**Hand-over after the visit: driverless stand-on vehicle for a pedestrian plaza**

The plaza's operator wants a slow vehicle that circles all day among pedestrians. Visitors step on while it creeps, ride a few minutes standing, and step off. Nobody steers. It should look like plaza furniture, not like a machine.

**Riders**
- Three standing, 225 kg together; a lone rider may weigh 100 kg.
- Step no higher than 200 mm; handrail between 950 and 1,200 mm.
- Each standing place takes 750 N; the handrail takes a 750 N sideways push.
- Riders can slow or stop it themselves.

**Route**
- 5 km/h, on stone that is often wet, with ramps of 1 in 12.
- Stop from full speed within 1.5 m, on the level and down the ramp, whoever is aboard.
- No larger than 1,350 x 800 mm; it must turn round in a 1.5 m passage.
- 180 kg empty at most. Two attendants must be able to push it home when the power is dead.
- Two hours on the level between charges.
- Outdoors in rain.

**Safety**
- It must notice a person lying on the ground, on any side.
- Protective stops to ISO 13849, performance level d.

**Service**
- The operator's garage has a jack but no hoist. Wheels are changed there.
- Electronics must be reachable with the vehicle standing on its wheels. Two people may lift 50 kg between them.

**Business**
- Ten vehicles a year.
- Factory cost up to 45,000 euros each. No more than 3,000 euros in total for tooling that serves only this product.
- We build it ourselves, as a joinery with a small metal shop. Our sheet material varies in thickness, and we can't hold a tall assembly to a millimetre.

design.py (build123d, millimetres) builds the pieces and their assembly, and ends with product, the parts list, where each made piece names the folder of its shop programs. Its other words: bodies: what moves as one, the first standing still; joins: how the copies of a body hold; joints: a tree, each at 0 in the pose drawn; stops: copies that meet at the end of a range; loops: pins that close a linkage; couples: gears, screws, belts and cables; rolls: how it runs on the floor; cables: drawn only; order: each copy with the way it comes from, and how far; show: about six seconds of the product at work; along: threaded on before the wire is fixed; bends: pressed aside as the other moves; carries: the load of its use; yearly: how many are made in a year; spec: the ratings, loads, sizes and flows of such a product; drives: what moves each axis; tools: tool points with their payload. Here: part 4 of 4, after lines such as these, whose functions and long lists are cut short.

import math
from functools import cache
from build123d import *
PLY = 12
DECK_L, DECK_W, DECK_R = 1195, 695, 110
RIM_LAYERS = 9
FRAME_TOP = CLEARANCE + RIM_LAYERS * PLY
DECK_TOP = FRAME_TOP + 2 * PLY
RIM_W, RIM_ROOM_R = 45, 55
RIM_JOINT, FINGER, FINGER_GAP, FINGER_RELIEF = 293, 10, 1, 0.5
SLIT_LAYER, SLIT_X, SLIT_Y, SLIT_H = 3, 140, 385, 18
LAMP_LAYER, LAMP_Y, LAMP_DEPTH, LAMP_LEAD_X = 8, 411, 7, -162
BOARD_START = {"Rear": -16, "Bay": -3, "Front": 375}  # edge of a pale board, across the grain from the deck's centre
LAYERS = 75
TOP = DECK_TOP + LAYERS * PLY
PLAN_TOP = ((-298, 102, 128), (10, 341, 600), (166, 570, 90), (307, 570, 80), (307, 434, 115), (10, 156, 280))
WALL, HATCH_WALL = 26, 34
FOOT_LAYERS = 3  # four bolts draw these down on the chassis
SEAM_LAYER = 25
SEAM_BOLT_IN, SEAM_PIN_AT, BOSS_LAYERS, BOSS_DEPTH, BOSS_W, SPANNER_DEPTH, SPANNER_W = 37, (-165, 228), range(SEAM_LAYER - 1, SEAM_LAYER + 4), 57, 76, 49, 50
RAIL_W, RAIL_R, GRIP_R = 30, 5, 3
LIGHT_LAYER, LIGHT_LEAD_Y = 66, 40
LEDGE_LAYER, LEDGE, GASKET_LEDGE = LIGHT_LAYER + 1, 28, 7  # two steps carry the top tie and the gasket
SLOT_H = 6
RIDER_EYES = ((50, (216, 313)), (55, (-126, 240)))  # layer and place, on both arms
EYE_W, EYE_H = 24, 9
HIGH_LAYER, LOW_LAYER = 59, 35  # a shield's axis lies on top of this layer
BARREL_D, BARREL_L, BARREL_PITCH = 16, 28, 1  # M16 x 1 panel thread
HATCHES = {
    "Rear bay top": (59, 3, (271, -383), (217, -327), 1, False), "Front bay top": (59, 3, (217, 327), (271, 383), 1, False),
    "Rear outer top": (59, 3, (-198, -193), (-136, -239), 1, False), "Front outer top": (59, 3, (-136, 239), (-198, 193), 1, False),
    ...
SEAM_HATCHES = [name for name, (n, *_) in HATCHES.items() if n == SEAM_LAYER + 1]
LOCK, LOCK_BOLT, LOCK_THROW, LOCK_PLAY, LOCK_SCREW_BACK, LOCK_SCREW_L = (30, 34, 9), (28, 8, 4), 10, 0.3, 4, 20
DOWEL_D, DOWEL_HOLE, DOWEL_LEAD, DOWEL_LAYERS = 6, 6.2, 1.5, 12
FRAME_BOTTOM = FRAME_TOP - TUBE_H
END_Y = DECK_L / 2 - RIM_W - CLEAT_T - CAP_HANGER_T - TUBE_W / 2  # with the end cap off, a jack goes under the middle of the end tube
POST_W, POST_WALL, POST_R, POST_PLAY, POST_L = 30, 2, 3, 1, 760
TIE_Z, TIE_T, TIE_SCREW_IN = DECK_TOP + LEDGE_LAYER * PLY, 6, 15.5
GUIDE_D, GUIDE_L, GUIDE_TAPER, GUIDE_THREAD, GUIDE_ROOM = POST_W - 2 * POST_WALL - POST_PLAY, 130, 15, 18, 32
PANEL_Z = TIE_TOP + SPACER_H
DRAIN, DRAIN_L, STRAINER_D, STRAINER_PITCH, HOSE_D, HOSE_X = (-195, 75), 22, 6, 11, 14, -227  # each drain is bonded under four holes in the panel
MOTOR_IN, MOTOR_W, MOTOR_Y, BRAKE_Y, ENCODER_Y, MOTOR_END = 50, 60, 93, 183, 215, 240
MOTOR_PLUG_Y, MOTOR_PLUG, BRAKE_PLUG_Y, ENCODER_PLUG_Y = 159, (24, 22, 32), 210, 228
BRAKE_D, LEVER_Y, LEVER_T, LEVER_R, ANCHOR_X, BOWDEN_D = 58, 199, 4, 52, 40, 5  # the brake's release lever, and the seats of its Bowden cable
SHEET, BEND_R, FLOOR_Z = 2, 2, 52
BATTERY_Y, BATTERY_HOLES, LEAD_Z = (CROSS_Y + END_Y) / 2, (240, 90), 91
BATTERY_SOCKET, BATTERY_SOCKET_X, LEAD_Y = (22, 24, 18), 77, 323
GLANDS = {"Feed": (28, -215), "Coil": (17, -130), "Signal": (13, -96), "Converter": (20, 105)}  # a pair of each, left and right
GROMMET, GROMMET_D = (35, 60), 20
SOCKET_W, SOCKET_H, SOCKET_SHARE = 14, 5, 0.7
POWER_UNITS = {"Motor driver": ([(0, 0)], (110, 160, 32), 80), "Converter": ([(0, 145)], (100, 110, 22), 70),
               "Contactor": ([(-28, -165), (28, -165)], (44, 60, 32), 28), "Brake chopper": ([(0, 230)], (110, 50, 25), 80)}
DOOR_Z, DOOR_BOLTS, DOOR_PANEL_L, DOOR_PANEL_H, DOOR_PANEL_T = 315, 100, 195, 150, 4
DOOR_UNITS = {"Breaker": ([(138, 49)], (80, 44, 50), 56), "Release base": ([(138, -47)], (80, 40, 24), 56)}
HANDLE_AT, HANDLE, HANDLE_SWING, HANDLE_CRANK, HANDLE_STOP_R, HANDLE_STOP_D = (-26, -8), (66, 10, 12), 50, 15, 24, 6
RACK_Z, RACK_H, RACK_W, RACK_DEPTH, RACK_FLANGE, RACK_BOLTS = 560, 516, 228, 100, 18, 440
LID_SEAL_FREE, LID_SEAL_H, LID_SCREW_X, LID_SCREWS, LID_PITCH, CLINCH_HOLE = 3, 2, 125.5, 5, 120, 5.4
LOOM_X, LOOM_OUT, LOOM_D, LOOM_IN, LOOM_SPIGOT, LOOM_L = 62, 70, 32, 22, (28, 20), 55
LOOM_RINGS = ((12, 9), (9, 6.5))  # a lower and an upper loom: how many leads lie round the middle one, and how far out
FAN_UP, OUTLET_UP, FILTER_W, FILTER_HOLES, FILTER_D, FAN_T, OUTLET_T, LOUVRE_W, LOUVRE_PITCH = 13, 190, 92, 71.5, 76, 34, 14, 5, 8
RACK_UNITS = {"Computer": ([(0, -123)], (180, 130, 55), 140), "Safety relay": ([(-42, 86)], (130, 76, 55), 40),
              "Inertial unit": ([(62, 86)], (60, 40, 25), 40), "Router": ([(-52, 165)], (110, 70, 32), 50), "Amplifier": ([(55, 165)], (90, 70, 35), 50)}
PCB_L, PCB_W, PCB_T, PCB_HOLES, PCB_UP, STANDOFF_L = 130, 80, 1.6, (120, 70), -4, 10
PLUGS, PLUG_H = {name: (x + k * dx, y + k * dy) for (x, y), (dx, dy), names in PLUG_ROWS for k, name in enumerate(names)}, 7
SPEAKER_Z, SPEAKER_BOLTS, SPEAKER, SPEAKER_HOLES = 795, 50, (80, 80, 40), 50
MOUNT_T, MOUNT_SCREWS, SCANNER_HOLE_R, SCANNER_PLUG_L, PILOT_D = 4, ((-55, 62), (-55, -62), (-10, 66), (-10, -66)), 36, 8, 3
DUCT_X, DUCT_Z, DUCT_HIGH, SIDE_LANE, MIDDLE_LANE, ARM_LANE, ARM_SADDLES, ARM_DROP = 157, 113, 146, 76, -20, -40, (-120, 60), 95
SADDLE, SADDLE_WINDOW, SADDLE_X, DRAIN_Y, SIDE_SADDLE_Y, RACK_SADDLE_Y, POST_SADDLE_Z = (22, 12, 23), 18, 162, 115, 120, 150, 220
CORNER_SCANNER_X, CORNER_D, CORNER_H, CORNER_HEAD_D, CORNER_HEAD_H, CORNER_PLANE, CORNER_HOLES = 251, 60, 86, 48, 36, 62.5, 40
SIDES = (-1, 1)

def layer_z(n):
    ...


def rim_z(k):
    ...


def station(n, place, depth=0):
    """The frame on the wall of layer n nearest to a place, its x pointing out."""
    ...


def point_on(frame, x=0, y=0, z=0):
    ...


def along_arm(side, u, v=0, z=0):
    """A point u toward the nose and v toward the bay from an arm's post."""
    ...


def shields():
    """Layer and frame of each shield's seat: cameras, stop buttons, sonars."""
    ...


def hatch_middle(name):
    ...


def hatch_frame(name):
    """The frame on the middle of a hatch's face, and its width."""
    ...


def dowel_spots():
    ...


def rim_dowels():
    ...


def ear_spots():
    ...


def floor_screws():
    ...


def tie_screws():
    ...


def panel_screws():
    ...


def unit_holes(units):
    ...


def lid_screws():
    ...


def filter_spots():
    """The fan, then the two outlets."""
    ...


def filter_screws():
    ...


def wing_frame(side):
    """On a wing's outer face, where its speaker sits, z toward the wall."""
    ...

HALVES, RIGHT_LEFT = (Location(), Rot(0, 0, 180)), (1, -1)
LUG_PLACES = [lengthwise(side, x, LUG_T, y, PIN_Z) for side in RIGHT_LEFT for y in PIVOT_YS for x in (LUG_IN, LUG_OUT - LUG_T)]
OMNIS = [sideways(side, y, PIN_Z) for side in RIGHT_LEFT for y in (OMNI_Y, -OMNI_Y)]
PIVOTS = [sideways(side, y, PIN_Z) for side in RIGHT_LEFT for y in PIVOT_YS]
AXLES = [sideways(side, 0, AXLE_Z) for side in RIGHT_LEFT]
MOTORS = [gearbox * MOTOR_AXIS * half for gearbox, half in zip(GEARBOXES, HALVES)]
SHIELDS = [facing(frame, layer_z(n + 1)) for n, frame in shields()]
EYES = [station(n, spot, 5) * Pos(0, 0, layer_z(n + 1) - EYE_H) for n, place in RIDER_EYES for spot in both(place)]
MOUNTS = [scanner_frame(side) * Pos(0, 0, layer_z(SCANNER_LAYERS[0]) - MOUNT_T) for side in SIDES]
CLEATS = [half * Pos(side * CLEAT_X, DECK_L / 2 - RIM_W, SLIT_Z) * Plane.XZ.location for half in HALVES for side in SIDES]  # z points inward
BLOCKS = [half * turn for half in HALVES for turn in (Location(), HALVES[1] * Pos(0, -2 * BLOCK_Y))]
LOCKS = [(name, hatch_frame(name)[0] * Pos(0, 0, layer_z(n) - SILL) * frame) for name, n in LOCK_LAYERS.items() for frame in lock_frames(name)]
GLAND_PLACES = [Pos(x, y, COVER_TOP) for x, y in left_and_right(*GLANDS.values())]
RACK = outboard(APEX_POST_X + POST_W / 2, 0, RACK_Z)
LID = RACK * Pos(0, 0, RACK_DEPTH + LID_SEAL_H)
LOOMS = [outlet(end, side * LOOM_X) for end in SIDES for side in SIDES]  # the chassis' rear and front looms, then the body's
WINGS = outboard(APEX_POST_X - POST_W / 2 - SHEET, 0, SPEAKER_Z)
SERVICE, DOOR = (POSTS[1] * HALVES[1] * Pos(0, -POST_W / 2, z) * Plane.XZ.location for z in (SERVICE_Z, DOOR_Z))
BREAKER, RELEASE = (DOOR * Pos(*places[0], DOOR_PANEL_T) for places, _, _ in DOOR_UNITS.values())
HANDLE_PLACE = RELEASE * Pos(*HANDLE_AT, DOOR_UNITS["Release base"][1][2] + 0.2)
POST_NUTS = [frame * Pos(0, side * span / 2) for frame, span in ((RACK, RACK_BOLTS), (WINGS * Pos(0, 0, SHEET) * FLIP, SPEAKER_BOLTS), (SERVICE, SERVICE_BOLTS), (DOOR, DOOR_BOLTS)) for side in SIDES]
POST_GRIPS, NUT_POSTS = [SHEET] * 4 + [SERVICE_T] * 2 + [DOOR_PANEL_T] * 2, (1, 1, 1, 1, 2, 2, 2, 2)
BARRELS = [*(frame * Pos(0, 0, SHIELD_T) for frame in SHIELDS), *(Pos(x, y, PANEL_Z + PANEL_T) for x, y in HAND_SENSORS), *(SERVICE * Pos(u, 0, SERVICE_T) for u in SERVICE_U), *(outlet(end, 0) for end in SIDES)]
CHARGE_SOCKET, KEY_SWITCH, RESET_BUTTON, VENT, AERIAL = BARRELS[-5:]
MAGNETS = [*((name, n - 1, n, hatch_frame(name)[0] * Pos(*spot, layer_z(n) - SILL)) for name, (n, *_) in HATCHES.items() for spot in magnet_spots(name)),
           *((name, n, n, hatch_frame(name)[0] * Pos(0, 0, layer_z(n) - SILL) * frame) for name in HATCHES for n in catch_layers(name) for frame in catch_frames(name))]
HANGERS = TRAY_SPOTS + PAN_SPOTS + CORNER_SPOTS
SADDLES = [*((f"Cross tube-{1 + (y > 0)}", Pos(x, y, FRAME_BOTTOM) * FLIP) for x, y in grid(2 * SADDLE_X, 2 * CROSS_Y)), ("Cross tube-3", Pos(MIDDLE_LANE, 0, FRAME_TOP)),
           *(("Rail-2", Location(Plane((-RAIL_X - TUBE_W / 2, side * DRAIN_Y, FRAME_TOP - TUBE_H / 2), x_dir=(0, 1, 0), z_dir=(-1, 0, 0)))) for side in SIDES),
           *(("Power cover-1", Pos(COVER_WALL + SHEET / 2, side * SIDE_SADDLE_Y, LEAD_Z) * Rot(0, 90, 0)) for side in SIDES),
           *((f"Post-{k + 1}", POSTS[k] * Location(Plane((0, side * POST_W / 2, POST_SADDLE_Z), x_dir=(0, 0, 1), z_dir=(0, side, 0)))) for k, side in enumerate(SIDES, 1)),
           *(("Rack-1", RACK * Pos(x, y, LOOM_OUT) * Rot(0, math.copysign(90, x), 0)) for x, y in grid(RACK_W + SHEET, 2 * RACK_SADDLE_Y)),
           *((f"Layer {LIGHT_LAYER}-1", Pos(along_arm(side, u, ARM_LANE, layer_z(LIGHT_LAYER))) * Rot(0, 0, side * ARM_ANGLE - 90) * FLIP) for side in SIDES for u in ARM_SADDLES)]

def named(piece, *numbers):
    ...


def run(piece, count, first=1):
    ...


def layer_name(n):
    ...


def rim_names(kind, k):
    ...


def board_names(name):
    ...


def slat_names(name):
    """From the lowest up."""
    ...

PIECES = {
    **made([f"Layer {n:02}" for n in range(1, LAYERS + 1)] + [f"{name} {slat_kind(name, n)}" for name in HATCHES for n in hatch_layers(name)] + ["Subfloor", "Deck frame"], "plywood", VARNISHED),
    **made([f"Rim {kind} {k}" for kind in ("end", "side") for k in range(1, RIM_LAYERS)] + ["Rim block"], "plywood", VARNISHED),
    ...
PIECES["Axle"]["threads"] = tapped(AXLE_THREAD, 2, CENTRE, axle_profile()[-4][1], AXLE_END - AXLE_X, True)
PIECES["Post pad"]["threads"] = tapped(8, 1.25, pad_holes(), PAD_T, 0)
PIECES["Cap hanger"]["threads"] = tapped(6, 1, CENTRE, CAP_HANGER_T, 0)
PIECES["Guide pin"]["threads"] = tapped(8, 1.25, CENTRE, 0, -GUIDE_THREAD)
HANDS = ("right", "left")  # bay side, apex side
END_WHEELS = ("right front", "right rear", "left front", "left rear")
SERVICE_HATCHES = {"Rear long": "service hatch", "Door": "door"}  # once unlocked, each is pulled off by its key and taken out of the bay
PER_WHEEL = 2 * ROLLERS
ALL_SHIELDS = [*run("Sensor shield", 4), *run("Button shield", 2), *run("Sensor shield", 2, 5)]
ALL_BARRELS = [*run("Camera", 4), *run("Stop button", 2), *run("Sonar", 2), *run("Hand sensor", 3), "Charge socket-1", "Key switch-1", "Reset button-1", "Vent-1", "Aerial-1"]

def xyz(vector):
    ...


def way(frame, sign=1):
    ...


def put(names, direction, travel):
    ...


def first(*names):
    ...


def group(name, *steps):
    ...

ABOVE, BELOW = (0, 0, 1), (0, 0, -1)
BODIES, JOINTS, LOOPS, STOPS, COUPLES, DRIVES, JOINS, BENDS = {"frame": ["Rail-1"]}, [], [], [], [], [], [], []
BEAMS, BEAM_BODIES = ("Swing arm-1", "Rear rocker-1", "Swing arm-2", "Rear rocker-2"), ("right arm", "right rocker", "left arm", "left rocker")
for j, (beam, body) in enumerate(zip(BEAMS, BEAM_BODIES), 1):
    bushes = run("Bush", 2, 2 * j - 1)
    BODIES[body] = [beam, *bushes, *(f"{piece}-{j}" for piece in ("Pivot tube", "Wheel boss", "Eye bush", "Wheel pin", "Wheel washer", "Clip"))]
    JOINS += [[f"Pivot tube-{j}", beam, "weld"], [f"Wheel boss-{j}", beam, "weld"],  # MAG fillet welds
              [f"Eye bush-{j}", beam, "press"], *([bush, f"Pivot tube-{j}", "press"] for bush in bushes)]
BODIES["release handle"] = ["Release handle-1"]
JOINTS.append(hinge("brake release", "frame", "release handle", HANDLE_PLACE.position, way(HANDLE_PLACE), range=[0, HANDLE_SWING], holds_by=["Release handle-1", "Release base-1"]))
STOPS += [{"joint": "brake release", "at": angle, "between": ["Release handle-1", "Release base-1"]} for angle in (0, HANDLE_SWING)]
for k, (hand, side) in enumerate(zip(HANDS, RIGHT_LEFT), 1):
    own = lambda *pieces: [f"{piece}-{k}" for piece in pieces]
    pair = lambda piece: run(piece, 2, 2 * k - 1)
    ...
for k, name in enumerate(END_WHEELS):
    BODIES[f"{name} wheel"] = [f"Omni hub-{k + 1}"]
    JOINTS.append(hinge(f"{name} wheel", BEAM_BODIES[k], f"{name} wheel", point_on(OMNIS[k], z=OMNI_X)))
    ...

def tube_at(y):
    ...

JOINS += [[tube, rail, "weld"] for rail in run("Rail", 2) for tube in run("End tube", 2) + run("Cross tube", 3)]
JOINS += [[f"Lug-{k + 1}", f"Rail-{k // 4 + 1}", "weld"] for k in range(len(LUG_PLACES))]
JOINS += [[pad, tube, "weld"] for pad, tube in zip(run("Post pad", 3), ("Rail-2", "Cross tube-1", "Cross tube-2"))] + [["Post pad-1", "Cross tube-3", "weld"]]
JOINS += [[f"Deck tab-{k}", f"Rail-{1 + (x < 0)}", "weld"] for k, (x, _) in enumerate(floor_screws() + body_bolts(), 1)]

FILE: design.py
JOINS += [[f"Cap hanger-{k}", tube_at(math.copysign(END_Y, frame.position.Y)), "weld"] for k, frame in enumerate(CLEATS, 1)]
JOINS += [[f"Post foot-{k}", f"Post-{k}", "weld"] for k in (1, 2, 3)]

# ---- fittings
JOINS += [[f"Rivet nut-{k}", tube, "crimp"] for k, tube in enumerate([tube_at(y) for _, y in HANGERS] + named("Post", *NUT_POSTS), 1)]
FLOOR_NUTS, SEAM_NUTS = run("Floor nut", len(floor_screws() + ear_spots())), run("Seam nut", len(SEAM_HATCHES))
JOINS += [[nut_name, sheet, "press"] for nuts, sheet in ((FLOOR_NUTS, "Subfloor-1"), (run("Body nut", 4), layer_name(FOOT_LAYERS)), (SEAM_NUTS, layer_name(SEAM_LAYER - 1)))
          for nut_name in nuts]  # its prongs are driven into the wood
JOINS += [[end, "Rack-1", "weld"] for end in run("Rack end", 2)]  # TIG, tight all round, and dressed flat under the seal
JOINS += [[nut_name, "Rack-1", "press"] for nut_name in run("Lid nut", len(lid_screws()))] + [["Lid seal-1", "Rack lid-1", "glue"]]

JOINS += [[f"Cable saddle-{k}", base, "glue"] for k, (base, _) in enumerate(SADDLES, 1)]
JOINS += [[standoff, "Rack-1", "press"] for standoff in run("Standoff", 4)] + [[grommet, "Power cover-1", "snap"] for grommet in run("Grommet", 2)]
JOINS += [[clip, pin, "snap"] for clip, pin in zip(run("Clip", 8) + run("Shackle clip", 4), run("Wheel pin", 4) + run("Pivot pin", 4) + run("Shackle pin", 4))]


# ---- wood: waterproof glue
def rim_dowel_names(kind, half):
    """The dowels of one end cap or side panel."""
    return [f"Rim dowel-{k}" for k, (x, y) in enumerate(rim_dowels(), 1) if (("side", x < 0) if abs(y) < RIM_JOINT else ("end", y < 0)) == (kind, half)]


JOINS += [[a, b, "glue"] for kind in ("end", "side") for k in range(1, RIM_LAYERS) for a, b in zip(rim_names(kind, k), rim_names(kind, k + 1))]
JOINS += [[f"Rim block-{j + 1}", rim_names("end", SLIT_LAYER + side)[j // 2], "glue"] for j in range(len(BLOCKS)) for side in SIDES]
# A dowel is glued in every layer that it passes; one of them is named
JOINS += [[dowel, rim_names(kind, RIM_LAYERS)[half], "glue"] for kind in ("end", "side") for half in (0, 1) for dowel in rim_dowel_names(kind, half)]
JOINS += [[pin, sheet, "glue"] for start, sheet in ((1, "Subfloor-1"), (3, layer_name(SEAM_LAYER))) for pin in run("Locating pin", 2, start)]
# The boards' seams are filled with deck sealant
JOINS += [[piece, "Subfloor-1", "glue"] for piece in ["Deck frame-1", *(board for name in BOARD_START for board in board_names(name))]]
JOINS += [["Front light-1", "Rim end 8-1", "glue"], ["Rear light-1", "Rim end 8-2", "glue"], ["Front badge-1", "Rim end 7-1", "glue"], ["Rear badge-1", "Rim end 7-2", "glue"]]
JOINS += [[layer_name(n), layer_name(n + 1), "glue"] for n in range(1, LAYERS) if n != SEAM_LAYER]
JOINS += [[f"Body dowel-{k}", layer_name(start), "glue"] for k, (start, _) in enumerate(dowel_spots(), 1)]
JOINS += [[low, high, "glue"] for name in HATCHES for low, high in zip(slat_names(name), slat_names(name)[1:])]
for k, (name, fixed_layer, slat_layer, _) in enumerate(MAGNETS, 1):
    fixed, carried = named("Magnet", k, k + len(MAGNETS))
    JOINS += [[fixed, layer_name(fixed_layer), "glue"], [carried, slat_names(name)[slat_layer - HATCHES[name][0]], "glue"]]
    if name in SERVICE_HATCHES:
        BODIES.setdefault(SERVICE_HATCHES[name], slat_names(name)).append(carried)
    else:
        JOINS.append([carried, fixed, "magnet"])
for name, body in SERVICE_HATCHES.items():
    frame, magnet, unlocked = hatch_frame(name)[0], BODIES[body][-1], {}
    JOINTS.append({"name": body, "type": "slide", "on": "frame", "moves": body, "at": xyz(point_on(frame, z=layer_z(hatch_middle(name)))), "axis": xyz(frame.x_axis.direction), "range": [0, round(DECK_W / 2)],
                   "comes_out": True, "after": unlocked, "holds_by": [magnet, f"Magnet-{int(magnet.split('-')[1]) - len(MAGNETS)}"]})
    for k, place in ((k, place) for k, (owner, place) in enumerate(LOCKS, 1) if owner == name):
        bolt, parts = f"lock {k}", [f"Lock bolt-{k}", f"Lock case-{k}"]
        BODIES[body] += [parts[1], *run("Lock screw", 2, 2 * k - 1)]
        BODIES[bolt], unlocked[bolt] = parts[:1], -LOCK_THROW
        JOINTS.append({"name": bolt, "type": "slide", "on": body, "moves": bolt, "at": xyz(point_on(place, z=LOCK[2] / 2)), "axis": xyz(place.x_axis.direction), "range": [-LOCK_THROW, 0], "holds_by": parts})
        STOPS += [{"joint": bolt, "at": end, "between": parts} for end in (-LOCK_THROW, 0)]

# ---- foam tape holds the shields, so that they can be cut free; sensors, light strips and drains are bedded in silicone; the top panel lies dry on its gasket
JOINS += [[collar, layer_name(SEAM_LAYER), "glue"] for collar in run("Scanner collar", 2)]
JOINS += [[shield, layer_name(n - 1), "glue"] for shield, (n, _) in zip(ALL_SHIELDS, shields())]
JOINS += [[f"Rider sensor-{k + 1}", layer_name(RIDER_EYES[k // 2][0]), "glue"] for k in range(len(EYES))]
JOINS += [["Upper light-1", layer_name(LIGHT_LAYER), "glue"], ["Gasket-1", layer_name(LEDGE_LAYER + 1), "glue"], *([drain, "Top panel-1", "glue"] for drain in run("Drain", 2))]


# ---- order of assembly
def beam_steps(j):
    """An arm or a rocker, with its bushes and its end wheel's pin."""
    out, back = way(PIVOTS[j - 1]), way(PIVOTS[j - 1], -1)
    return [first(BEAMS[j - 1]), put([f"Pivot tube-{j}", f"Wheel boss-{j}"], out, 30), put(f"Bush-{2 * j - 1}", back, 25), put([f"Bush-{2 * j}", f"Eye bush-{j}"], out, 25),
            put(f"Wheel pin-{j}", back, 130)]


def end_wheel_steps(j):
    out = way(OMNIS[j - 1])
    return [put([f"Omni hub-{j}", *run("Omni roller", PER_WHEEL, (j - 1) * PER_WHEEL + 1)], out, 70), put(f"Wheel washer-{j}", out, 15), put(f"Clip-{j}", BELOW, 30)]


def drive_steps(k):
    """The drive goes up aslant from behind, so that its brake's cable seat passes the inner lug."""
    out, back, aslant = way(AXLES[k - 1]), way(AXLES[k - 1], -1), xyz(Vector(0, -1, -2).normalized())
    bearing = lambda j: named("Bearing inner ring", j) + named("Bearing outer ring", j)
    pinned = lambda j, name, direction: [put(f"@{name} {k}", direction, 130), put(f"Pivot pin-{j}", out, 70), put(f"Clip-{4 + j}", BELOW, 30), *end_wheel_steps(j)]
    return [group(f"axle {k}", first(f"Axle-{k}"), put(bearing(2 * k - 1), back, 60), put(bearing(2 * k), out, 85), put(f"Gearbox key-{k}", ABOVE, 15)),
            group(f"bearing unit {k}", first(f"Bearing housing-{k}"), put(f"Shaft seal-{k}", out, 15), put(f"@axle {k}", back, 125), put(f"Seal sleeve-{k}", out, 70), put(f"Hub key-{k}", ABOVE, 15)),
            group(f"wheel {k}", first(f"Wheel hub-{k}"), put([f"Tyre band-{k}", f"Tyre-{k}"], back, 60)),
            group(f"drive {k}", *beam_steps(2 * k - 1), put(f"@bearing unit {k}", out, 50),
                  put([f"{piece}-{k}" for piece in ("Gearbox case", "Gearbox output", "Motor stator", "Motor rotor", "Brake", "Brake lever", "Brake disc", "Encoder", "Encoder disc")], back, 110),
                  put(run("Gearbox screw", 4, 4 * k - 3), out, 40), put(f"@wheel {k}", out, 70), put(f"Axle washer-{k}", out, 30), put(f"Axle nut-{k}", out, 30)),
            group(f"rocker {k}", *beam_steps(2 * k)), *pinned(2 * k - 1, "drive", aslant), *pinned(2 * k, "rocker", BELOW),
            put(f"Shackle plate-{2 * k - 1}", back, 15), put(run("Shackle pin", 2, 2 * k - 1), back, 35), put(f"Shackle plate-{2 * k}", out, 12), put(run("Shackle clip", 2, 2 * k - 1), BELOW, 16)]


def barrel_steps(k):
    return [put(ALL_BARRELS[k], way(BARRELS[k]), 35), put(f"Barrel nut-{k + 1}", way(BARRELS[k], -1), 35)]


def scanner_steps(k):
    return [group(f"scanner {k}", first(f"Scanner mount-{k}"), put(f"Scanner-{k}", ABOVE, 20), put(run("Scanner screw", 3, 3 * k - 2), BELOW, 20)),
            put(f"@scanner {k}", BELOW, 380), put(run("Mount screw", 4, 4 * k - 3), BELOW, 30)]


def lock_steps(k):
    """Up through the shell's open foot, and onto the back of the closed hatch."""
    frame = LOCKS[k - 1][1]
    path = [xyz(frame.z_axis.direction * BOSS_DEPTH), [0, 0, round(DECK_TOP - LOCK[1] - frame.position.Z)]]
    return [{"put": names, "path": path} for names in ([f"Lock case-{k}", f"Lock bolt-{k}"], run("Lock screw", 2, 2 * k - 1))]


def saddle_steps(*bases):
    """Those under the cross tubes come in from the middle, past the lugs."""
    aslant = lambda base, frame: Vector(-math.copysign(1, frame.position.X), 0, 0) * (base in run("Cross tube", 2))
    return [put(f"Cable saddle-{k}", xyz((frame.z_axis.direction + aslant(base, frame)).normalized()), 30) for k, (base, frame) in enumerate(SADDLES, 1) if base.startswith(bases)]


def shell_steps():
    """Each set of dowels stands first, and the next layers are threaded over it. The upper part is glued up on the bolted seam, so that it fits."""
    steps, over_dowels = [], (DOWEL_LAYERS + 1) * PLY
    for n in range(1, LAYERS + 1):
        if n == SEAM_LAYER - 1:
            steps += [group("nut layer", first(layer_name(n)), put(SEAM_NUTS, BELOW, 20)), put("@nut layer", ABOVE, over_dowels)]
        else:
            steps.append(put(layer_name(n), ABOVE, over_dowels) if n > 1 else first(layer_name(1)))
        if dowels := [f"Body dowel-{k}" for k, (start, _) in enumerate(dowel_spots(), 1) if start == n]:
            steps.append(put(dowels, ABOVE, 20))
        steps += [put(f"Magnet-{k}", way(frame), 10) for k, (_, fixed_layer, _, frame) in enumerate(MAGNETS, 1) if fixed_layer == n]
        if eyes := [f"Rider sensor-{k + 1}" for k in range(len(EYES)) if RIDER_EYES[k // 2][0] == n]:
            steps.append(put(eyes, ABOVE, 15))
        if n == FOOT_LAYERS:
            steps.append(put(run("Body nut", 4), ABOVE, 20))
        if n == SEAM_LAYER:
            steps += [put(run("Locating pin", 2, 3), ABOVE, 30), put(run("Scanner collar", 2), ABOVE, 10)]
        if n == SEAM_LAYER + 1:
            steps += [put(run("Seam washer", len(SEAM_NUTS)), ABOVE, 10), put(run("Seam bolt", len(SEAM_NUTS)), ABOVE, 45)]
        if n == LIGHT_LAYER:
            steps += [put("Upper light-1", ABOVE, over_dowels), *saddle_steps(layer_name(n))]
    for k, frame in enumerate(SHIELDS):
        steps += [group(f"shield {k + 1}", first(ALL_SHIELDS[k]), *barrel_steps(k)), put(f"@shield {k + 1}", way(frame), 40)]
    steps += [step for name in SERVICE_HATCHES for step in hatch_steps(name)]
    return steps + [step for k in range(1, len(LOCKS) + 1) for step in lock_steps(k)] + scanner_steps(1) + scanner_steps(2)


def rim_steps(kind, half):
    """An end cap or a side panel is glued up from its top layer, over its dowels."""
    name, number = f"rim {kind} {half + 1}", half + 1
    out = xyz((HALVES[half] * (Pos(0, 1) if kind == "end" else Pos(1, 0))).position)
    steps = [first(rim_names(kind, RIM_LAYERS)[half]), put(rim_dowel_names(kind, half), BELOW, 20)]
    for k in range(RIM_LAYERS - 1, 0, -1):
        blocks = run("Rim block", 2, 2 * number - 1) if (kind, k) == ("end", SLIT_LAYER) else []
        steps.append(put([rim_names(kind, k)[half], *blocks], BELOW, (k + 1) * PLY))
    if kind == "side":
        return [group(name, *steps), put(f"@{name}", out, 80)]
    end, inward = ("Front", "Rear")[half], way(CLEATS[2 * half])
    steps += [put(run("Cap cleat", 2, 2 * number - 1), inward, 15), put(run("Cleat screw", 8, 8 * number - 7), inward, 30), put(f"{end} light-1", out, 200), put(f"{end} badge-1", out, 20)]
    return [group(name, *steps), put(f"@{name}", out, 330), put(run("Cap screw", 2, 2 * number - 1), out, 60)]


def post_steps(k):
    nuts = [put(f"Rivet nut-{len(HANGERS) + j + 1}", way(POST_NUTS[j]), 20) for j, post in enumerate(NUT_POSTS) if post == k]
    return [group(f"post {k}", first(f"Post-{k}"), put(f"Post foot-{k}", BELOW, 20), *nuts, *saddle_steps(f"Post-{k}")), put(f"@post {k}", ABOVE, 40)]


def rack_steps():
    front, back = way(RACK), way(RACK, -1)
    sockets = [step for k, frame in enumerate(LOOMS, 1) for step in (put(f"Loom socket-{k}", way(frame), 30), put(f"Socket nut-{k}", way(frame, -1), 25))]
    return [group("rack", first("Rack-1"), put("Rack end-1", BELOW, 25), put("Rack end-2", ABOVE, 25), put(run("Lid nut", len(lid_screws())), back, 10), put(run("Standoff", 4), back, 20),
                  *sockets, *barrel_steps(14), *barrel_steps(15), *saddle_steps("Rack"), put([f"{name}-1" for name in RACK_UNITS] + ["Interface board-1"], front, RACK_DEPTH),
                  put(run("Unit screw", RACK_SCREWS, POWER_SCREWS + 1), back, 15), put(run("Board screw", 4), front, 15)),
            put("@rack", front, 60), put(run("Post screw", 2), front, 25),
            group("rack lid", first("Rack lid-1"), put("Lid seal-1", back, 10), put(["Fan-1", *run("Outlet filter", 2)], front, 15), put(run("Filter screw", len(filter_screws())), back, 15)),
            put("@rack lid", front, 20), put(run("Lid screw", len(lid_screws())), front, 15), put(run("Loom plug", 2), BELOW, 20)]


def hatch_steps(name):
    magnets = lambda n: [put(f"Magnet-{k + len(MAGNETS)}", way(frame, -1), 10) for k, (owner, _, slat_layer, frame) in enumerate(MAGNETS, 1) if (owner, slat_layer) == (name, n)]
    steps = [step for k, slat in enumerate(slat_names(name)) for step in (put(slat, ABOVE, 20) if k else first(slat), *magnets(HATCHES[name][0] + k))]
    return [group(f"{name} hatch", *steps), put(f"@{name} hatch", xyz(hatch_frame(name)[0].x_axis.direction), 40)]


POWER_SCREWS, RACK_SCREWS = len(unit_holes(POWER_UNITS)), len(unit_holes(RACK_UNITS))
ORDER = [
    first("Rail-1", "Rail-2"), put(run("Cross tube", 3), ABOVE, 40), put(run("End tube", 2), ABOVE, 40), put(run("Lug", len(LUG_PLACES)), BELOW, 40), put(run("Deck tab", 8), ABOVE, 20),
    put(run("Cap hanger", 4), BELOW, 40), put(run("Post pad", 3), ABOVE, 20), put(run("Rivet nut", len(HANGERS)), BELOW, 20), put(run("Buffer", 4) + run("Arm spring", 4), BELOW, 20), *saddle_steps("Cross tube", "Rail"),
    *drive_steps(1), *drive_steps(2),
    *(step for k in (1, 2, 3, 4) for step in (group(f"corner {k}", first(f"Corner plate-{k}"), put(f"Corner scanner-{k}", BELOW, 20), put(run("Corner screw", 2, 2 * k - 1), ABOVE, 15)), put(f"@corner {k}", BELOW, 110))),
    group("power cover", first("Power cover-1"), put(run("Gland", len(GLAND_PLACES)), ABOVE, 20), put(run("Gland nut", len(GLAND_PLACES)), BELOW, 15), put(run("Grommet", 2), ABOVE, 15), *saddle_steps("Power cover")),
    group("power box", first("Belly pan-1"), put(["Motor driver-1", "Converter-1", "Contactor-1", "Contactor-2", "Brake chopper-1"], ABOVE, 80), put(run("Unit screw", POWER_SCREWS), BELOW, 15),
          put("@power cover", ABOVE, 90), put(run("Cover screw", 4), BELOW, 20), put(run("Cover nut", 4), ABOVE, 20)),
    put("@power box", BELOW, 110),
    *(step for k in (1, 2) for step in (group(f"battery {k}", first(f"Battery tray-{k}"), put(f"Battery-{k}", ABOVE, 90), put(run("Battery screw", 4, 4 * k - 3), BELOW, 20)), put(f"@battery {k}", BELOW, 120))),
    put(run("Hanger screw", len(HANGERS)), BELOW, 25),
    group("deck", first("Subfloor-1"), put(FLOOR_NUTS, ABOVE, 20), put(run("Locating pin", 2), ABOVE, 20), put("Deck frame-1", ABOVE, 40),
          *(put(board, ABOVE, 20) for name in BOARD_START for board in board_names(name))),
    put("@deck", ABOVE, 60), put(run("Floor screw", 4), BELOW, 25),
    *(step for k in (1, 2, 3) for step in post_steps(k)), put(run("Foot screw", 12), ABOVE, 25),
    group("service panel", first("Service panel-1"), *(step for k in (11, 12, 13) for step in barrel_steps(k))),
    put("@service panel", way(SERVICE), 50), put(run("Post screw", 2, 5), way(SERVICE), 25),
    group("door panel", first("Door panel-1"), put(["Breaker-1", "Release base-1", "Release handle-1"], way(DOOR), 20), put(run("Door panel screw", 4), way(DOOR, -1), 15)),
    put("@door panel", way(DOOR), 20), put(run("Post screw", 2, 7), way(DOOR), 25),
    *rack_steps(),
    group("speakers", first("Speaker bracket-1"), *(step for k, side in enumerate(SIDES) for step in (
        put(f"Speaker-{k + 1}", way(WINGS * wing_frame(side)), 20), put(run("Unit screw", 2, POWER_SCREWS + RACK_SCREWS + 2 * k + 1), way(WINGS * wing_frame(side), -1), 15)))),
    put("@speakers", (-1, 0, 0), 120), put(run("Post screw", 2, 3), (-1, 0, 0), 25),
    group("shell", *shell_steps()), put("@shell", ABOVE, TOP - DECK_TOP), put(run("Body bolt", 4), BELOW, 70), put(run("Loom plug", 2, 3), ABOVE, 20),
    group("top tie", first("Top tie-1"), put(run("Guide pin", 3), BELOW, 15), put(run("Guide screw", 3), ABOVE, 25)),
    put("@top tie", ABOVE, TOP - TIE_Z + GUIDE_L), put(run("Tie screw", len(tie_screws())), ABOVE, 30),
    put("Gasket-1", ABOVE, 100), put(run("Panel spacer", len(panel_screws())), ABOVE, 20),
    group("top panel", first("Top panel-1"), *(step for k in (8, 9, 10) for step in barrel_steps(k)), put(run("Drain", 2), BELOW, 15)),
    put("@top panel", ABOVE, 110), put(run("Panel screw", len(panel_screws())), ABOVE, 35),
    *rim_steps("side", 0), *rim_steps("side", 1), put(run("Side washer", 4), BELOW, 20), put(run("Side screw", 4), BELOW, 50), *rim_steps("end", 0), *rim_steps("end", 1),
    *(step for name in HATCHES if name not in SERVICE_HATCHES for step in hatch_steps(name))]


# ---- cables
# Each lead ends in a keyed plug; it is drawn as far as its socket
def cable(d, *corners, finish="black rubber", ends_on="frame", bend=3.2):
    """Straight runs with a bend of so many diameters at each corner; the last bend and the end ride on the body named."""
    points = [Vector(*corner) for corner in corners]
    stations = [(points[0], points[1] - points[0])]
    for a, b, c in zip(points, points[1:], points[2:]):
        u, w = (b - a).normalized(), (c - b).normalized()
        back = bend * d * math.tan(math.radians(u.get_angle(w)) / 2)
        stations += [(b - u * back, u), (b + w * back, w)]
    stations.append((points[-1], points[-1] - points[-2]))
    return {"d": d, "finish": finish, "through": [[ends_on if k >= len(stations) - 3 else "frame", xyz(at), xyz(along.normalized())] for k, (at, along) in enumerate(stations)]}


def at_z(point, z):
    return Vector(point.X, point.Y, z)


def terminal(name, x, side, d, k=0):
    """On the front (1) or rear (-1) of a power unit's socket, x from the vehicle's centre."""
    places, (*_, high), _ = POWER_UNITS[name]
    return Vector(x, places[k][1] + side * SOCKET_W / 2, FLOOR_Z + SHEET + high + d / 2 + 0.2)


def through_gland(name, side, z, unit, face, d, k=0):
    """From height z down through the left (-1) or right (1) gland of a pair, to a power unit."""
    x, y = GLANDS[name]
    end = terminal(unit, side * x, face, d, k)
    return [Vector(side * x, y, z), Vector(side * x, y, end.Z), end]


def from_breaker(y, out, u, z):
    """From the breaker's end toward its post as far as u, and up or down to height z."""
    start, bend = point_on(BREAKER, -DOOR_UNITS["Breaker"][1][0] / 2, y, out), point_on(BREAKER, u - DOOR_UNITS["Breaker"][0][0][0], y, out)
    return [start, bend, at_z(bend, z)]


def over_middle(i, j, reach):
    """Forward through one quarter of the saddle on the middle tube."""
    return [Vector(MIDDLE_LANE + i * SADDLE_WINDOW / 4, end * reach, FRAME_TOP + SADDLE[2] / 2 + 0.5 + j * SADDLE_WINDOW / 4) for end in SIDES]


def up_post(barrel_place, z):
    """From height z up behind the service panel, into one of its units."""
    behind = point_on(barrel_place, z=-BARREL_L - 27)
    return [at_z(behind, z), behind, point_on(barrel_place, z=-BARREL_L)]


def power_cables():
    side_x, socket_x = BATTERY_SOCKET_X + 45, BATTERY_SOCKET_X + BATTERY_SOCKET[0] / 2
    rear, front = ([(end * side_x, end * y, LEAD_Z) for y in (245, LEAD_Y)] + [(end * socket_x, end * LEAD_Y, LEAD_Z)] for end in SIDES)
    over = DUCT_HIGH - 6
    return [
        cable(9.5, *from_breaker(13, 12, 60, over), (-60, -245, over), *rear, finish=POWER),
        cable(9.5, *from_breaker(13, 33, 60, LEAD_Z), (SIDE_LANE, 235, LEAD_Z), (side_x, 262, LEAD_Z), *front[1:], finish=POWER),
        *(cable(5, *from_breaker(-2, 15 + 5 * side, 74, 230), *through_gland("Feed", side, 175, "Contactor", -1, 5, k), finish=POWER) for k, side in enumerate(SIDES)),
        *(cable(5, terminal("Contactor", 34 * side, 1, 5, k), terminal("Motor driver", 34 * side, -1, 5), finish=POWER) for k, side in enumerate(SIDES)),
        cable(5, terminal("Motor driver", 0, 1, 5), (0, 180, terminal("Motor driver", 0, 1, 5).Z), terminal("Brake chopper", 0, -1, 5), finish=POWER),
        cable(5, *from_breaker(-14, 40, 78, 200), *over_middle(1, 1, 40), *through_gland("Converter", 1, 175, "Converter", -1, 5), finish=POWER),
        cable(6, *from_breaker(13, 44, 77, DOOR_Z + DOOR_PANEL_H * 3 / 4), *up_post(CHARGE_SOCKET, DOOR_Z + DOOR_PANEL_H * 3 / 4), finish=POWER),
        cable(3, *(point_on(place, 0, 5, -BARREL_L - back) for place, back in ((CHARGE_SOCKET, 0), (CHARGE_SOCKET, 12), (KEY_SWITCH, 12), (KEY_SWITCH, 0))))]


def spread(j, k):
    """Lead k of loom j: the first lies in the middle, the others round it."""
    count, r = LOOM_RINGS[j // 2]
    return r * math.cos(2 * math.pi * k / count) * (k > 0), r * math.sin(2 * math.pi * k / count) * (k > 0)


def from_loom(j, k, z):
    """Lead k out of loom plug j, as far as height z."""
    start = point_on(LOOMS[j], *spread(j, k), LOOM_L)
    return [start, at_z(start, z)]


def bowden_cable(k, side):
    """From the release handle to a brake's lever; its bare ends are drawn as thick as its sheath"""
    nipple, first_seat = (point_on(HANDLE_PLACE, HANDLE_CRANK, y, HANDLE[2] * (2 + side) / 4) for y in (-HANDLE[1] / 2, -DOOR_UNITS["Release base"][1][1] / 2 - HANDLE_AT[1]))
    *last_seat, lever = (point_on(MOTORS[k], side * x, LEVER_R, LEVER_Y) for x in (ANCHOR_X + 50, ANCHOR_X, 4))
    middle = over_middle(side, -1, 40)
    sheath = cable(BOWDEN_D, first_seat, at_z(first_seat, middle[0].Z), *middle, *last_seat, finish="grey plastic", ends_on=f"{HANDS[k]} arm", bend=8)
    through = sheath["through"]
    return {**sheath, "through": [["release handle", xyz(nipple), through[0][2]], *through, [f"{HANDS[k]} brake lever", xyz(lever), through[-1][2]]]}


def drive_cables(k, side):
    """Motor, brake, and the encoder's two leads; all end toward the arm's pivot, where it moves least."""
    def onto(y, z, out=0):
        top = point_on(MOTORS[k], 0, MOTOR_W / 2 + SOCKET_H, y) + Vector(side * out, 0, 0)
        return [Vector(side * 60, y, z), at_z(top, z), top]

    arm, (x, y), high = f"{HANDS[k]} arm", GROMMET, DUCT_HIGH - 7
    power, signal = terminal("Motor driver", side * (x + 1), 1, 7), terminal("Motor driver", side * (x - 8), 1, 4)
    motor = [point_on(MOTORS[k], 0, MOTOR_W / 2 + MOTOR_PLUG[1] - 6, MOTOR_PLUG_Y - MOTOR_PLUG[2] / 2 - back) for back in (45, 0)]
    return [
        cable(7, power, *((side * (x + 2.5), y, z) for z in (power.Z, DUCT_HIGH)), *motor, finish=POWER, ends_on=arm),
        cable(4, signal, *((side * (x - 4), y, z) for z in (signal.Z, DUCT_HIGH + 4)), (side * 50, 120, DUCT_HIGH), *onto(ENCODER_PLUG_Y, high, -5), ends_on=arm),
        cable(4, *from_loom(1, 3 + k, 192 + 3 * side), (-30 + 25 * side, 195, 180), *onto(ENCODER_PLUG_Y, high + 6, 5), ends_on=arm),
        cable(4, *from_loom(1, 1 + k, 200 + 3 * side), (-30 + 25 * side, 170, 190), *onto(BRAKE_PLUG_Y, high), ends_on=arm)]


def chassis_cables():
    """From the rack's two lower plugs to the power box, the brake release and the reset button."""
    contact = point_on(RELEASE, DOOR_UNITS["Release base"][1][0] / 2, 0, 12)
    beside = point_on(RELEASE, DOOR_UNITS["Release base"][1][0] / 2 + 20, 0, 12)
    return [
        cable(6, *from_loom(1, 0, 210), *through_gland("Converter", -1, 185, "Converter", -1, 6)),
        *(cable(4, *from_loom(0, 1 + k, 215 + 3 * side), *through_gland("Coil", side, 195, "Contactor", 1, 4, k)) for k, side in enumerate(SIDES)),
        *(cable(5, *from_loom(0, 3 + k, 205 + 3 * side), *through_gland("Signal", side, 190, "Motor driver", -1, 5)) for k, side in enumerate(SIDES)),
        cable(3, *from_loom(0, 0, 225), at_z(beside, 225), beside, contact),
        cable(3, *from_loom(0, 10, 232), *up_post(RESET_BUTTON, 232))]


def end_cables(k, side):
    """From a lower plug to one end of the vehicle: two corner scanners, nose scanner, deck light, speaker."""
    def under_deck(lead, x, y, drop=0):
        start, high, low = from_loom(k, lead, 180 + 5 * lead), DUCT_HIGH - drop, DUCT_Z - drop
        lane, across = LOOMS[k].position.X + 5 * (lead - 6), [(DUCT_X - 55, side * 180, high)] * (x > 0)
        return [*start, *((lane, side * 180, z) for z in (start[1].Z, high)), *across, (x, side * 255, high), (x, side * 275, low), (x, side * y, low)]

    def to_nose(d, lead, y, aside, z, **words):
        """Through the saddle on the post, and up into the scanner, which stays with the body's lower part."""
        end = point_on(MOUNTS[k], 0, y, MOUNT_T - SCANNER_PLUG_L)
        lane = [along_arm(side, u, aside - (POST_W + SADDLE[2]) / 2, POST_SADDLE_Z) for u in (-60, 60)]
        return cable(d, *from_loom(k, lead, POST_SADDLE_Z), *lane, at_z(end, z), end, **words)

    speaker = [point_on(WINGS * wing_frame(side), -SPEAKER[0] / 2 - out, 0, high) for out, high in ((25, -30), (25, SPEAKER[2] / 2), (SOCKET_H, SPEAKER[2] / 2))]
    beside_rack = point_on(RACK, side * (RACK_W + SHEET + SADDLE[2]) / 2, 0, LOOM_OUT)
    lamp_x, lamp_y, lamp_z = side * LAMP_LEAD_X, DECK_L / 2 - RIM_W - 6, rim_z(LAMP_LAYER + 1) - SLOT_H / 2
    return [
        to_nose(6, 9, -3, 3, 380, finish="blue rubber"), to_nose(4, 11, 4, -3.5, 365),
        *(cable(6, *under_deck(6 + i, i * DUCT_X, END_Y), (i * (CORNER_SCANNER_X - CORNER_D / 2 - SOCKET_H), side * END_Y, DUCT_Z)) for i in SIDES),
        cable(3, *under_deck(6, lamp_x, lamp_y, 5), *((lamp_x, side * y, lamp_z) for y in (lamp_y, DECK_L / 2 - LAMP_DEPTH))),
        cable(4, *from_loom(k, 8, 228), at_z(beside_rack, 228), at_z(beside_rack, SPEAKER_Z), *speaker)]

def body_cables(k, side):
    """From an upper plug along one arm, under the ledge: all of them lift off with the body's upper part."""
    def along_ledge(lead):
        rise, aside = -side * spread(2 + k, lead)[0], -spread(2 + k, lead)[1]
        return [*from_loom(2 + k, lead, LEDGE_LANE + rise), *(along_arm(side, u, ARM_LANE + aside, LEDGE_LANE + rise) for u in (ARM_SADDLES[0] - 30, ARM_DROP + rise))]

    def down_into(way_there, behind, end, z=None):
        """Over to a unit and down into its back; z is the height at which it passes under the solid nose."""
        lower = [at_z(way_there[-1], z)] if z else []
        return [*way_there, *lower, at_z(behind, z or way_there[-1].Z), behind, end]

    def shield(j, way_there, z=None):
        return cable(4, *down_into(way_there, *(point_on(BARRELS[j], z=-BARREL_L - back) for back in (16, 0)), z))

    def rider(j, way_there):
        return cable(3, *down_into(way_there, *(point_on(EYES[j], 4 - WALL - back, 0, EYE_H / 2) for back in (20, 0))))

    def from_below(way_there, end):
        return cable(3, *way_there, at_z(end, way_there[-1].Z), end)

    to_hand, to_middle = along_ledge(2), from_loom(2 + k, 8, LEDGE_LANE)
    light, light_z = station(LIGHT_LAYER, (-DECK_W, LIGHT_LEAD_Y)), layer_z(LIGHT_LAYER + 1) - SLOT_H / 2
    leads = [from_below(to_hand, point_on(BARRELS[10 - k], z=-BARREL_L)),
             shield(2 * k, along_ledge(4)), shield(4 + k, along_ledge(3)), shield(6 + k, along_ledge(6), layer_z(LOW_LAYER + 4)),
             rider(k, along_ledge(9)), rider(k + 2, from_loom(2 + k, 5, LEDGE_LANE - 20))]
    if side < 0:
        return [*leads, shield(1, along_ledge(1)), shield(3, to_middle)]
    return [*leads, from_below(to_middle, point_on(BARRELS[8], z=-BARREL_L)),
            cable(3, *from_loom(3, 1, light_z), *(point_on(light, -depth, 0, light_z) for depth in (4 * WALL, LAMP_DEPTH)))]


def socket(name, lane, along):
    """Out of a rack unit's socket, as far as its lane under the lid."""
    ((x, y),), (*_, high), _ = RACK_UNITS[name]
    return [point_on(RACK, x + along, y, out) for out in (SHEET + high + SOCKET_H, lane)]


def plug(name, lane):
    """The same from a plug of the board."""
    x, y = PLUGS[name]
    return [point_on(RACK, x, y + PCB_UP, out) for out in (STANDOFF_L + PCB_T + PLUG_H, lane)]


def rack_cables():
    """Inside the rack: between its units, and from them to the four loom sockets."""
    thick = {"Supply": 6, "Computer": 5, "Safety relay": 5}  # the board's leads that carry amperes
    supplied = (("Computer", 80, 0), ("Safety relay", 80, 36), ("Router", 68, 26), ("Amplifier", 66, -26), ("Inertial unit", 46, -10))
    from_board = (("Rear light", "Driver"), ("Supply", "Front light"), ("Sonar 1", "Rider 1", "Rider 3", "Hand 3"), ("Sonar 2", "Rider 2", "Rider 4", "Hand 2", "Hand 1", "Upper light"))
    leads = [*(cable(thick.get(name, 3), *plug(name, lane), *socket(name, lane, along)[::-1]) for name, lane, along in supplied),
             *(cable(3, *socket("Computer", 94, along), *socket(name, 94, -2 * along)[::-1]) for name, along in (("Router", -8), ("Amplifier", 8))),
             cable(3, *plug("Fan", 88), *(point_on(RACK, 0, FAN_UP - 10, out) for out in (88, RACK_DEPTH + LID_SEAL_H + SHEET))),
             cable(3, *socket("Router", LOOM_OUT, 8), *(point_on(AERIAL, z=-BARREL_L - back) for back in (20, 0)))]
    for j, names in enumerate(from_board):
        side, upper = SIDES[j % 2], j > 1
        starts = [socket("Safety relay", 86, side * (6 + 10 * upper)), *(plug(name, 70 + 2 * i) for i, name in enumerate(names))]
        starts += [socket("Computer", 90, side * (40 + 10 * upper))] * (j != 1) + [socket("Router", 80, 6 * side - 14), socket("Amplifier", 82, 6 * side + 10)] * (not upper)
        sizes = {i: thick.get(name, 3) for i, name in enumerate(names, 1)}
        leads += [cable(sizes.get(i, 3), *start, *(point_on(LOOMS[j], *spread(j, i + 1), -LOOM_IN - back) for back in (20, 0))) for i, start in enumerate(starts)]
    return leads


def drain_hose(side):
    """Rain runs from the top panel down the apex, and out beside the rail; the hose is pushed on its drain."""
    x, y, top = DRAIN[0], side * DRAIN[1], PANEL_Z - DRAIN_L
    return cable(HOSE_D, (x, y, top), (x, y, top - 30), (HOSE_X, y, top - 110), (HOSE_X, y, 330), (HOSE_X, side * DRAIN_Y, 220), (HOSE_X, side * DRAIN_Y, FRAME_BOTTOM + 9), finish="clear")


POWER, LEDGE_LANE = "orange rubber", layer_z(LIGHT_LAYER) - SADDLE[2] / 2 - 0.5
CABLES = [*power_cables(), *chassis_cables(), *rack_cables(), *(lead for k, side in enumerate(RIGHT_LEFT) for lead in (*drive_cables(k, side), bowden_cable(k, side))),
          *(lead for k, side in enumerate(SIDES) for lead in (*end_cables(k, side), *body_cables(k, side), drain_hose(side)))]

product = {
    "name": "Stand-on driverless plaza vehicle",
    "yearly": 10,
    "pieces": PIECES,
    "bodies": BODIES,
    "joins": JOINS,
    "joints": JOINTS,
    "loops": LOOPS,
    "stops": STOPS,
    "bends": BENDS,
    "couples": COUPLES,
    "drives": DRIVES,
    "tools": [{"on": "Subfloor-1", "at": [0, 0, DECK_TOP], "payload_kg": 225}],  # one point for three riders
    "rolls": {"along": [0, 1, 0], "wheels": [*([f"{hand} wheel", f"Tyre-{k}"] for k, hand in enumerate(HANDS, 1)),
                                             *([f"{name} wheel", *run("Omni roller", PER_WHEEL, k * PER_WHEEL + 1)] for k, name in enumerate(END_WHEELS))]},
    "carries": [{"on": board_names(name)[1:-1], "newtons": 750} for name in BOARD_START],
    # Supply rails
    #   51.2 V     two packs of 25.6 V, 24 Ah and 40 A in series, each with its fuse; 2 x 4 mm2 from each to the 32 A breaker; 22 A at rated power
    #              breaker > a contactor in each pole > motor driver, 6 mm2; driver > brake chopper, which takes 12 A above 60 V, 2 x 1.5 mm2
    #              breaker > 10 A fuse > converter, 2 x 1 + 0.25 mm2
    #              charge socket, 5 A > 7.5 A fuse > breaker; 1 A fuse > key switch > the socket's interlock > the converter's remote on; 2 x 1 + 2 x 0.25 mm2
    #   24 V       converter, limited to 10 A, 2 x 1.5 mm2 > interface board > a resettable fuse each for the computer (2 A on 4), the safety relay with all
    #              that it feeds (2.9 A on 5), the driver's logic, router, amplifier, fan, the three lights, and the sonars and hand sensors together; 8.5 A in all.
    #              board > computer and safety relay, 2 x 0.75 + 2 x 0.25 mm2 each
    #              It doesn't pass the contactors: driver, CAN, encoders and scanners stay alive through every stop. All fuses that are changed are behind the door
    #   24 V safe  fourteen of the safety relay's sixteen outputs, each tested for shorts: two contactor coils, 0.2 A each; two brakes, 0.3 A each;
    #              the driver's two inputs for safe torque off and its two for the quick stop, which stops when they go low; three pairs of opposite
    #              field-set lines, which branch in the looms to all six scanners. None of them passes the board. A fifteenth reports to the board
    #   5 V        regulator on the board, 0.5 A > its controller, inertial unit, rider sensors; the computer's USB, 1 A > cameras
    # Drivers and inputs
    #   motors, 10 A rated and 20 A peak: motor driver, 3 x 1.5 mm2 each; motor driver: computer, by CAN, in one lead with its logic supply;
    #              safe torque off and quick stop in the other
    #   encoders: one output to the driver, 8 cores; the other straight to the safety relay, which also feeds it, 6 cores
    #   lights: switched outputs of the board, two cores each; fan: board, always on; speakers: amplifier, which the computer feeds; aerial: router
    #   safety relay: both stop buttons and the safe outputs of both nose scanners and all four corner scanners, two channels each; both encoders;
    #              the contactors' mirror contacts; the brake release's contact; the reset button; the board's request to drive, switched to 24 V
    #   fields: from the encoders the relay selects one of eight sets, which reach only the way that it goes: 0.2 m up to 0.3 m/s, so that riders can board;
    #              0.7 m up to 0.8 m/s; 1.6 m up to 1.39 m/s; the same three in reverse; all round for a turn on the spot, at 25 deg/s at most; none at rest
    #   a person in a field: the relay drops the quick stop, the driver ramps down at 1 m/s2, and the relay watches the ramp; at rest it cuts the torque
    #              and closes the brakes. The contactors stay in, and it moves off when the field is clear
    #   a stop button or overspeed: the same, and at rest it also drops both contactors and waits for the reset; if the ramp is missed, it does so at once
    #   all scanners' data: router, Ethernet; sonars, hand sensors, rider sensors, inertial unit: inputs of the board, which reports to the computer by RS-485
    "cables": CABLES,
    "order": ORDER,
    "show": [{"light": True, "seconds": 0.5}, {"move": {"roll": 200}, "seconds": 1.5}, {"move": {"roll": 1200}, "seconds": 2}, {"move": {"roll": 0}, "seconds": 2}],
    "spec": {"size": [DECK_W, DECK_L, TOP], "grams": 150000, "volts": 51.2, "watts": 1100,
             # The rack's cooling air, from the fan to each outlet: 25 m3/h carry 70 W off with a rise of 9 K
             "flows": [{"of": "air", "bar": 0.0005, "in": xyz(point_on(LID, FILTER_D / 3, FAN_UP, FAN_T / 2)), "out": xyz(point_on(LID, x, y, OUTLET_T / 2)), "bore": LOUVRE_W}
                       for x, y in filter_spots()[1:]],
             "loads": [{"on": layer_name(LAYERS), "newtons": 750, "way": [-1, 0, 0], "at": [PLAN_TOP[5][0] - RAIL_W / 2, 0, TOP]}]}}
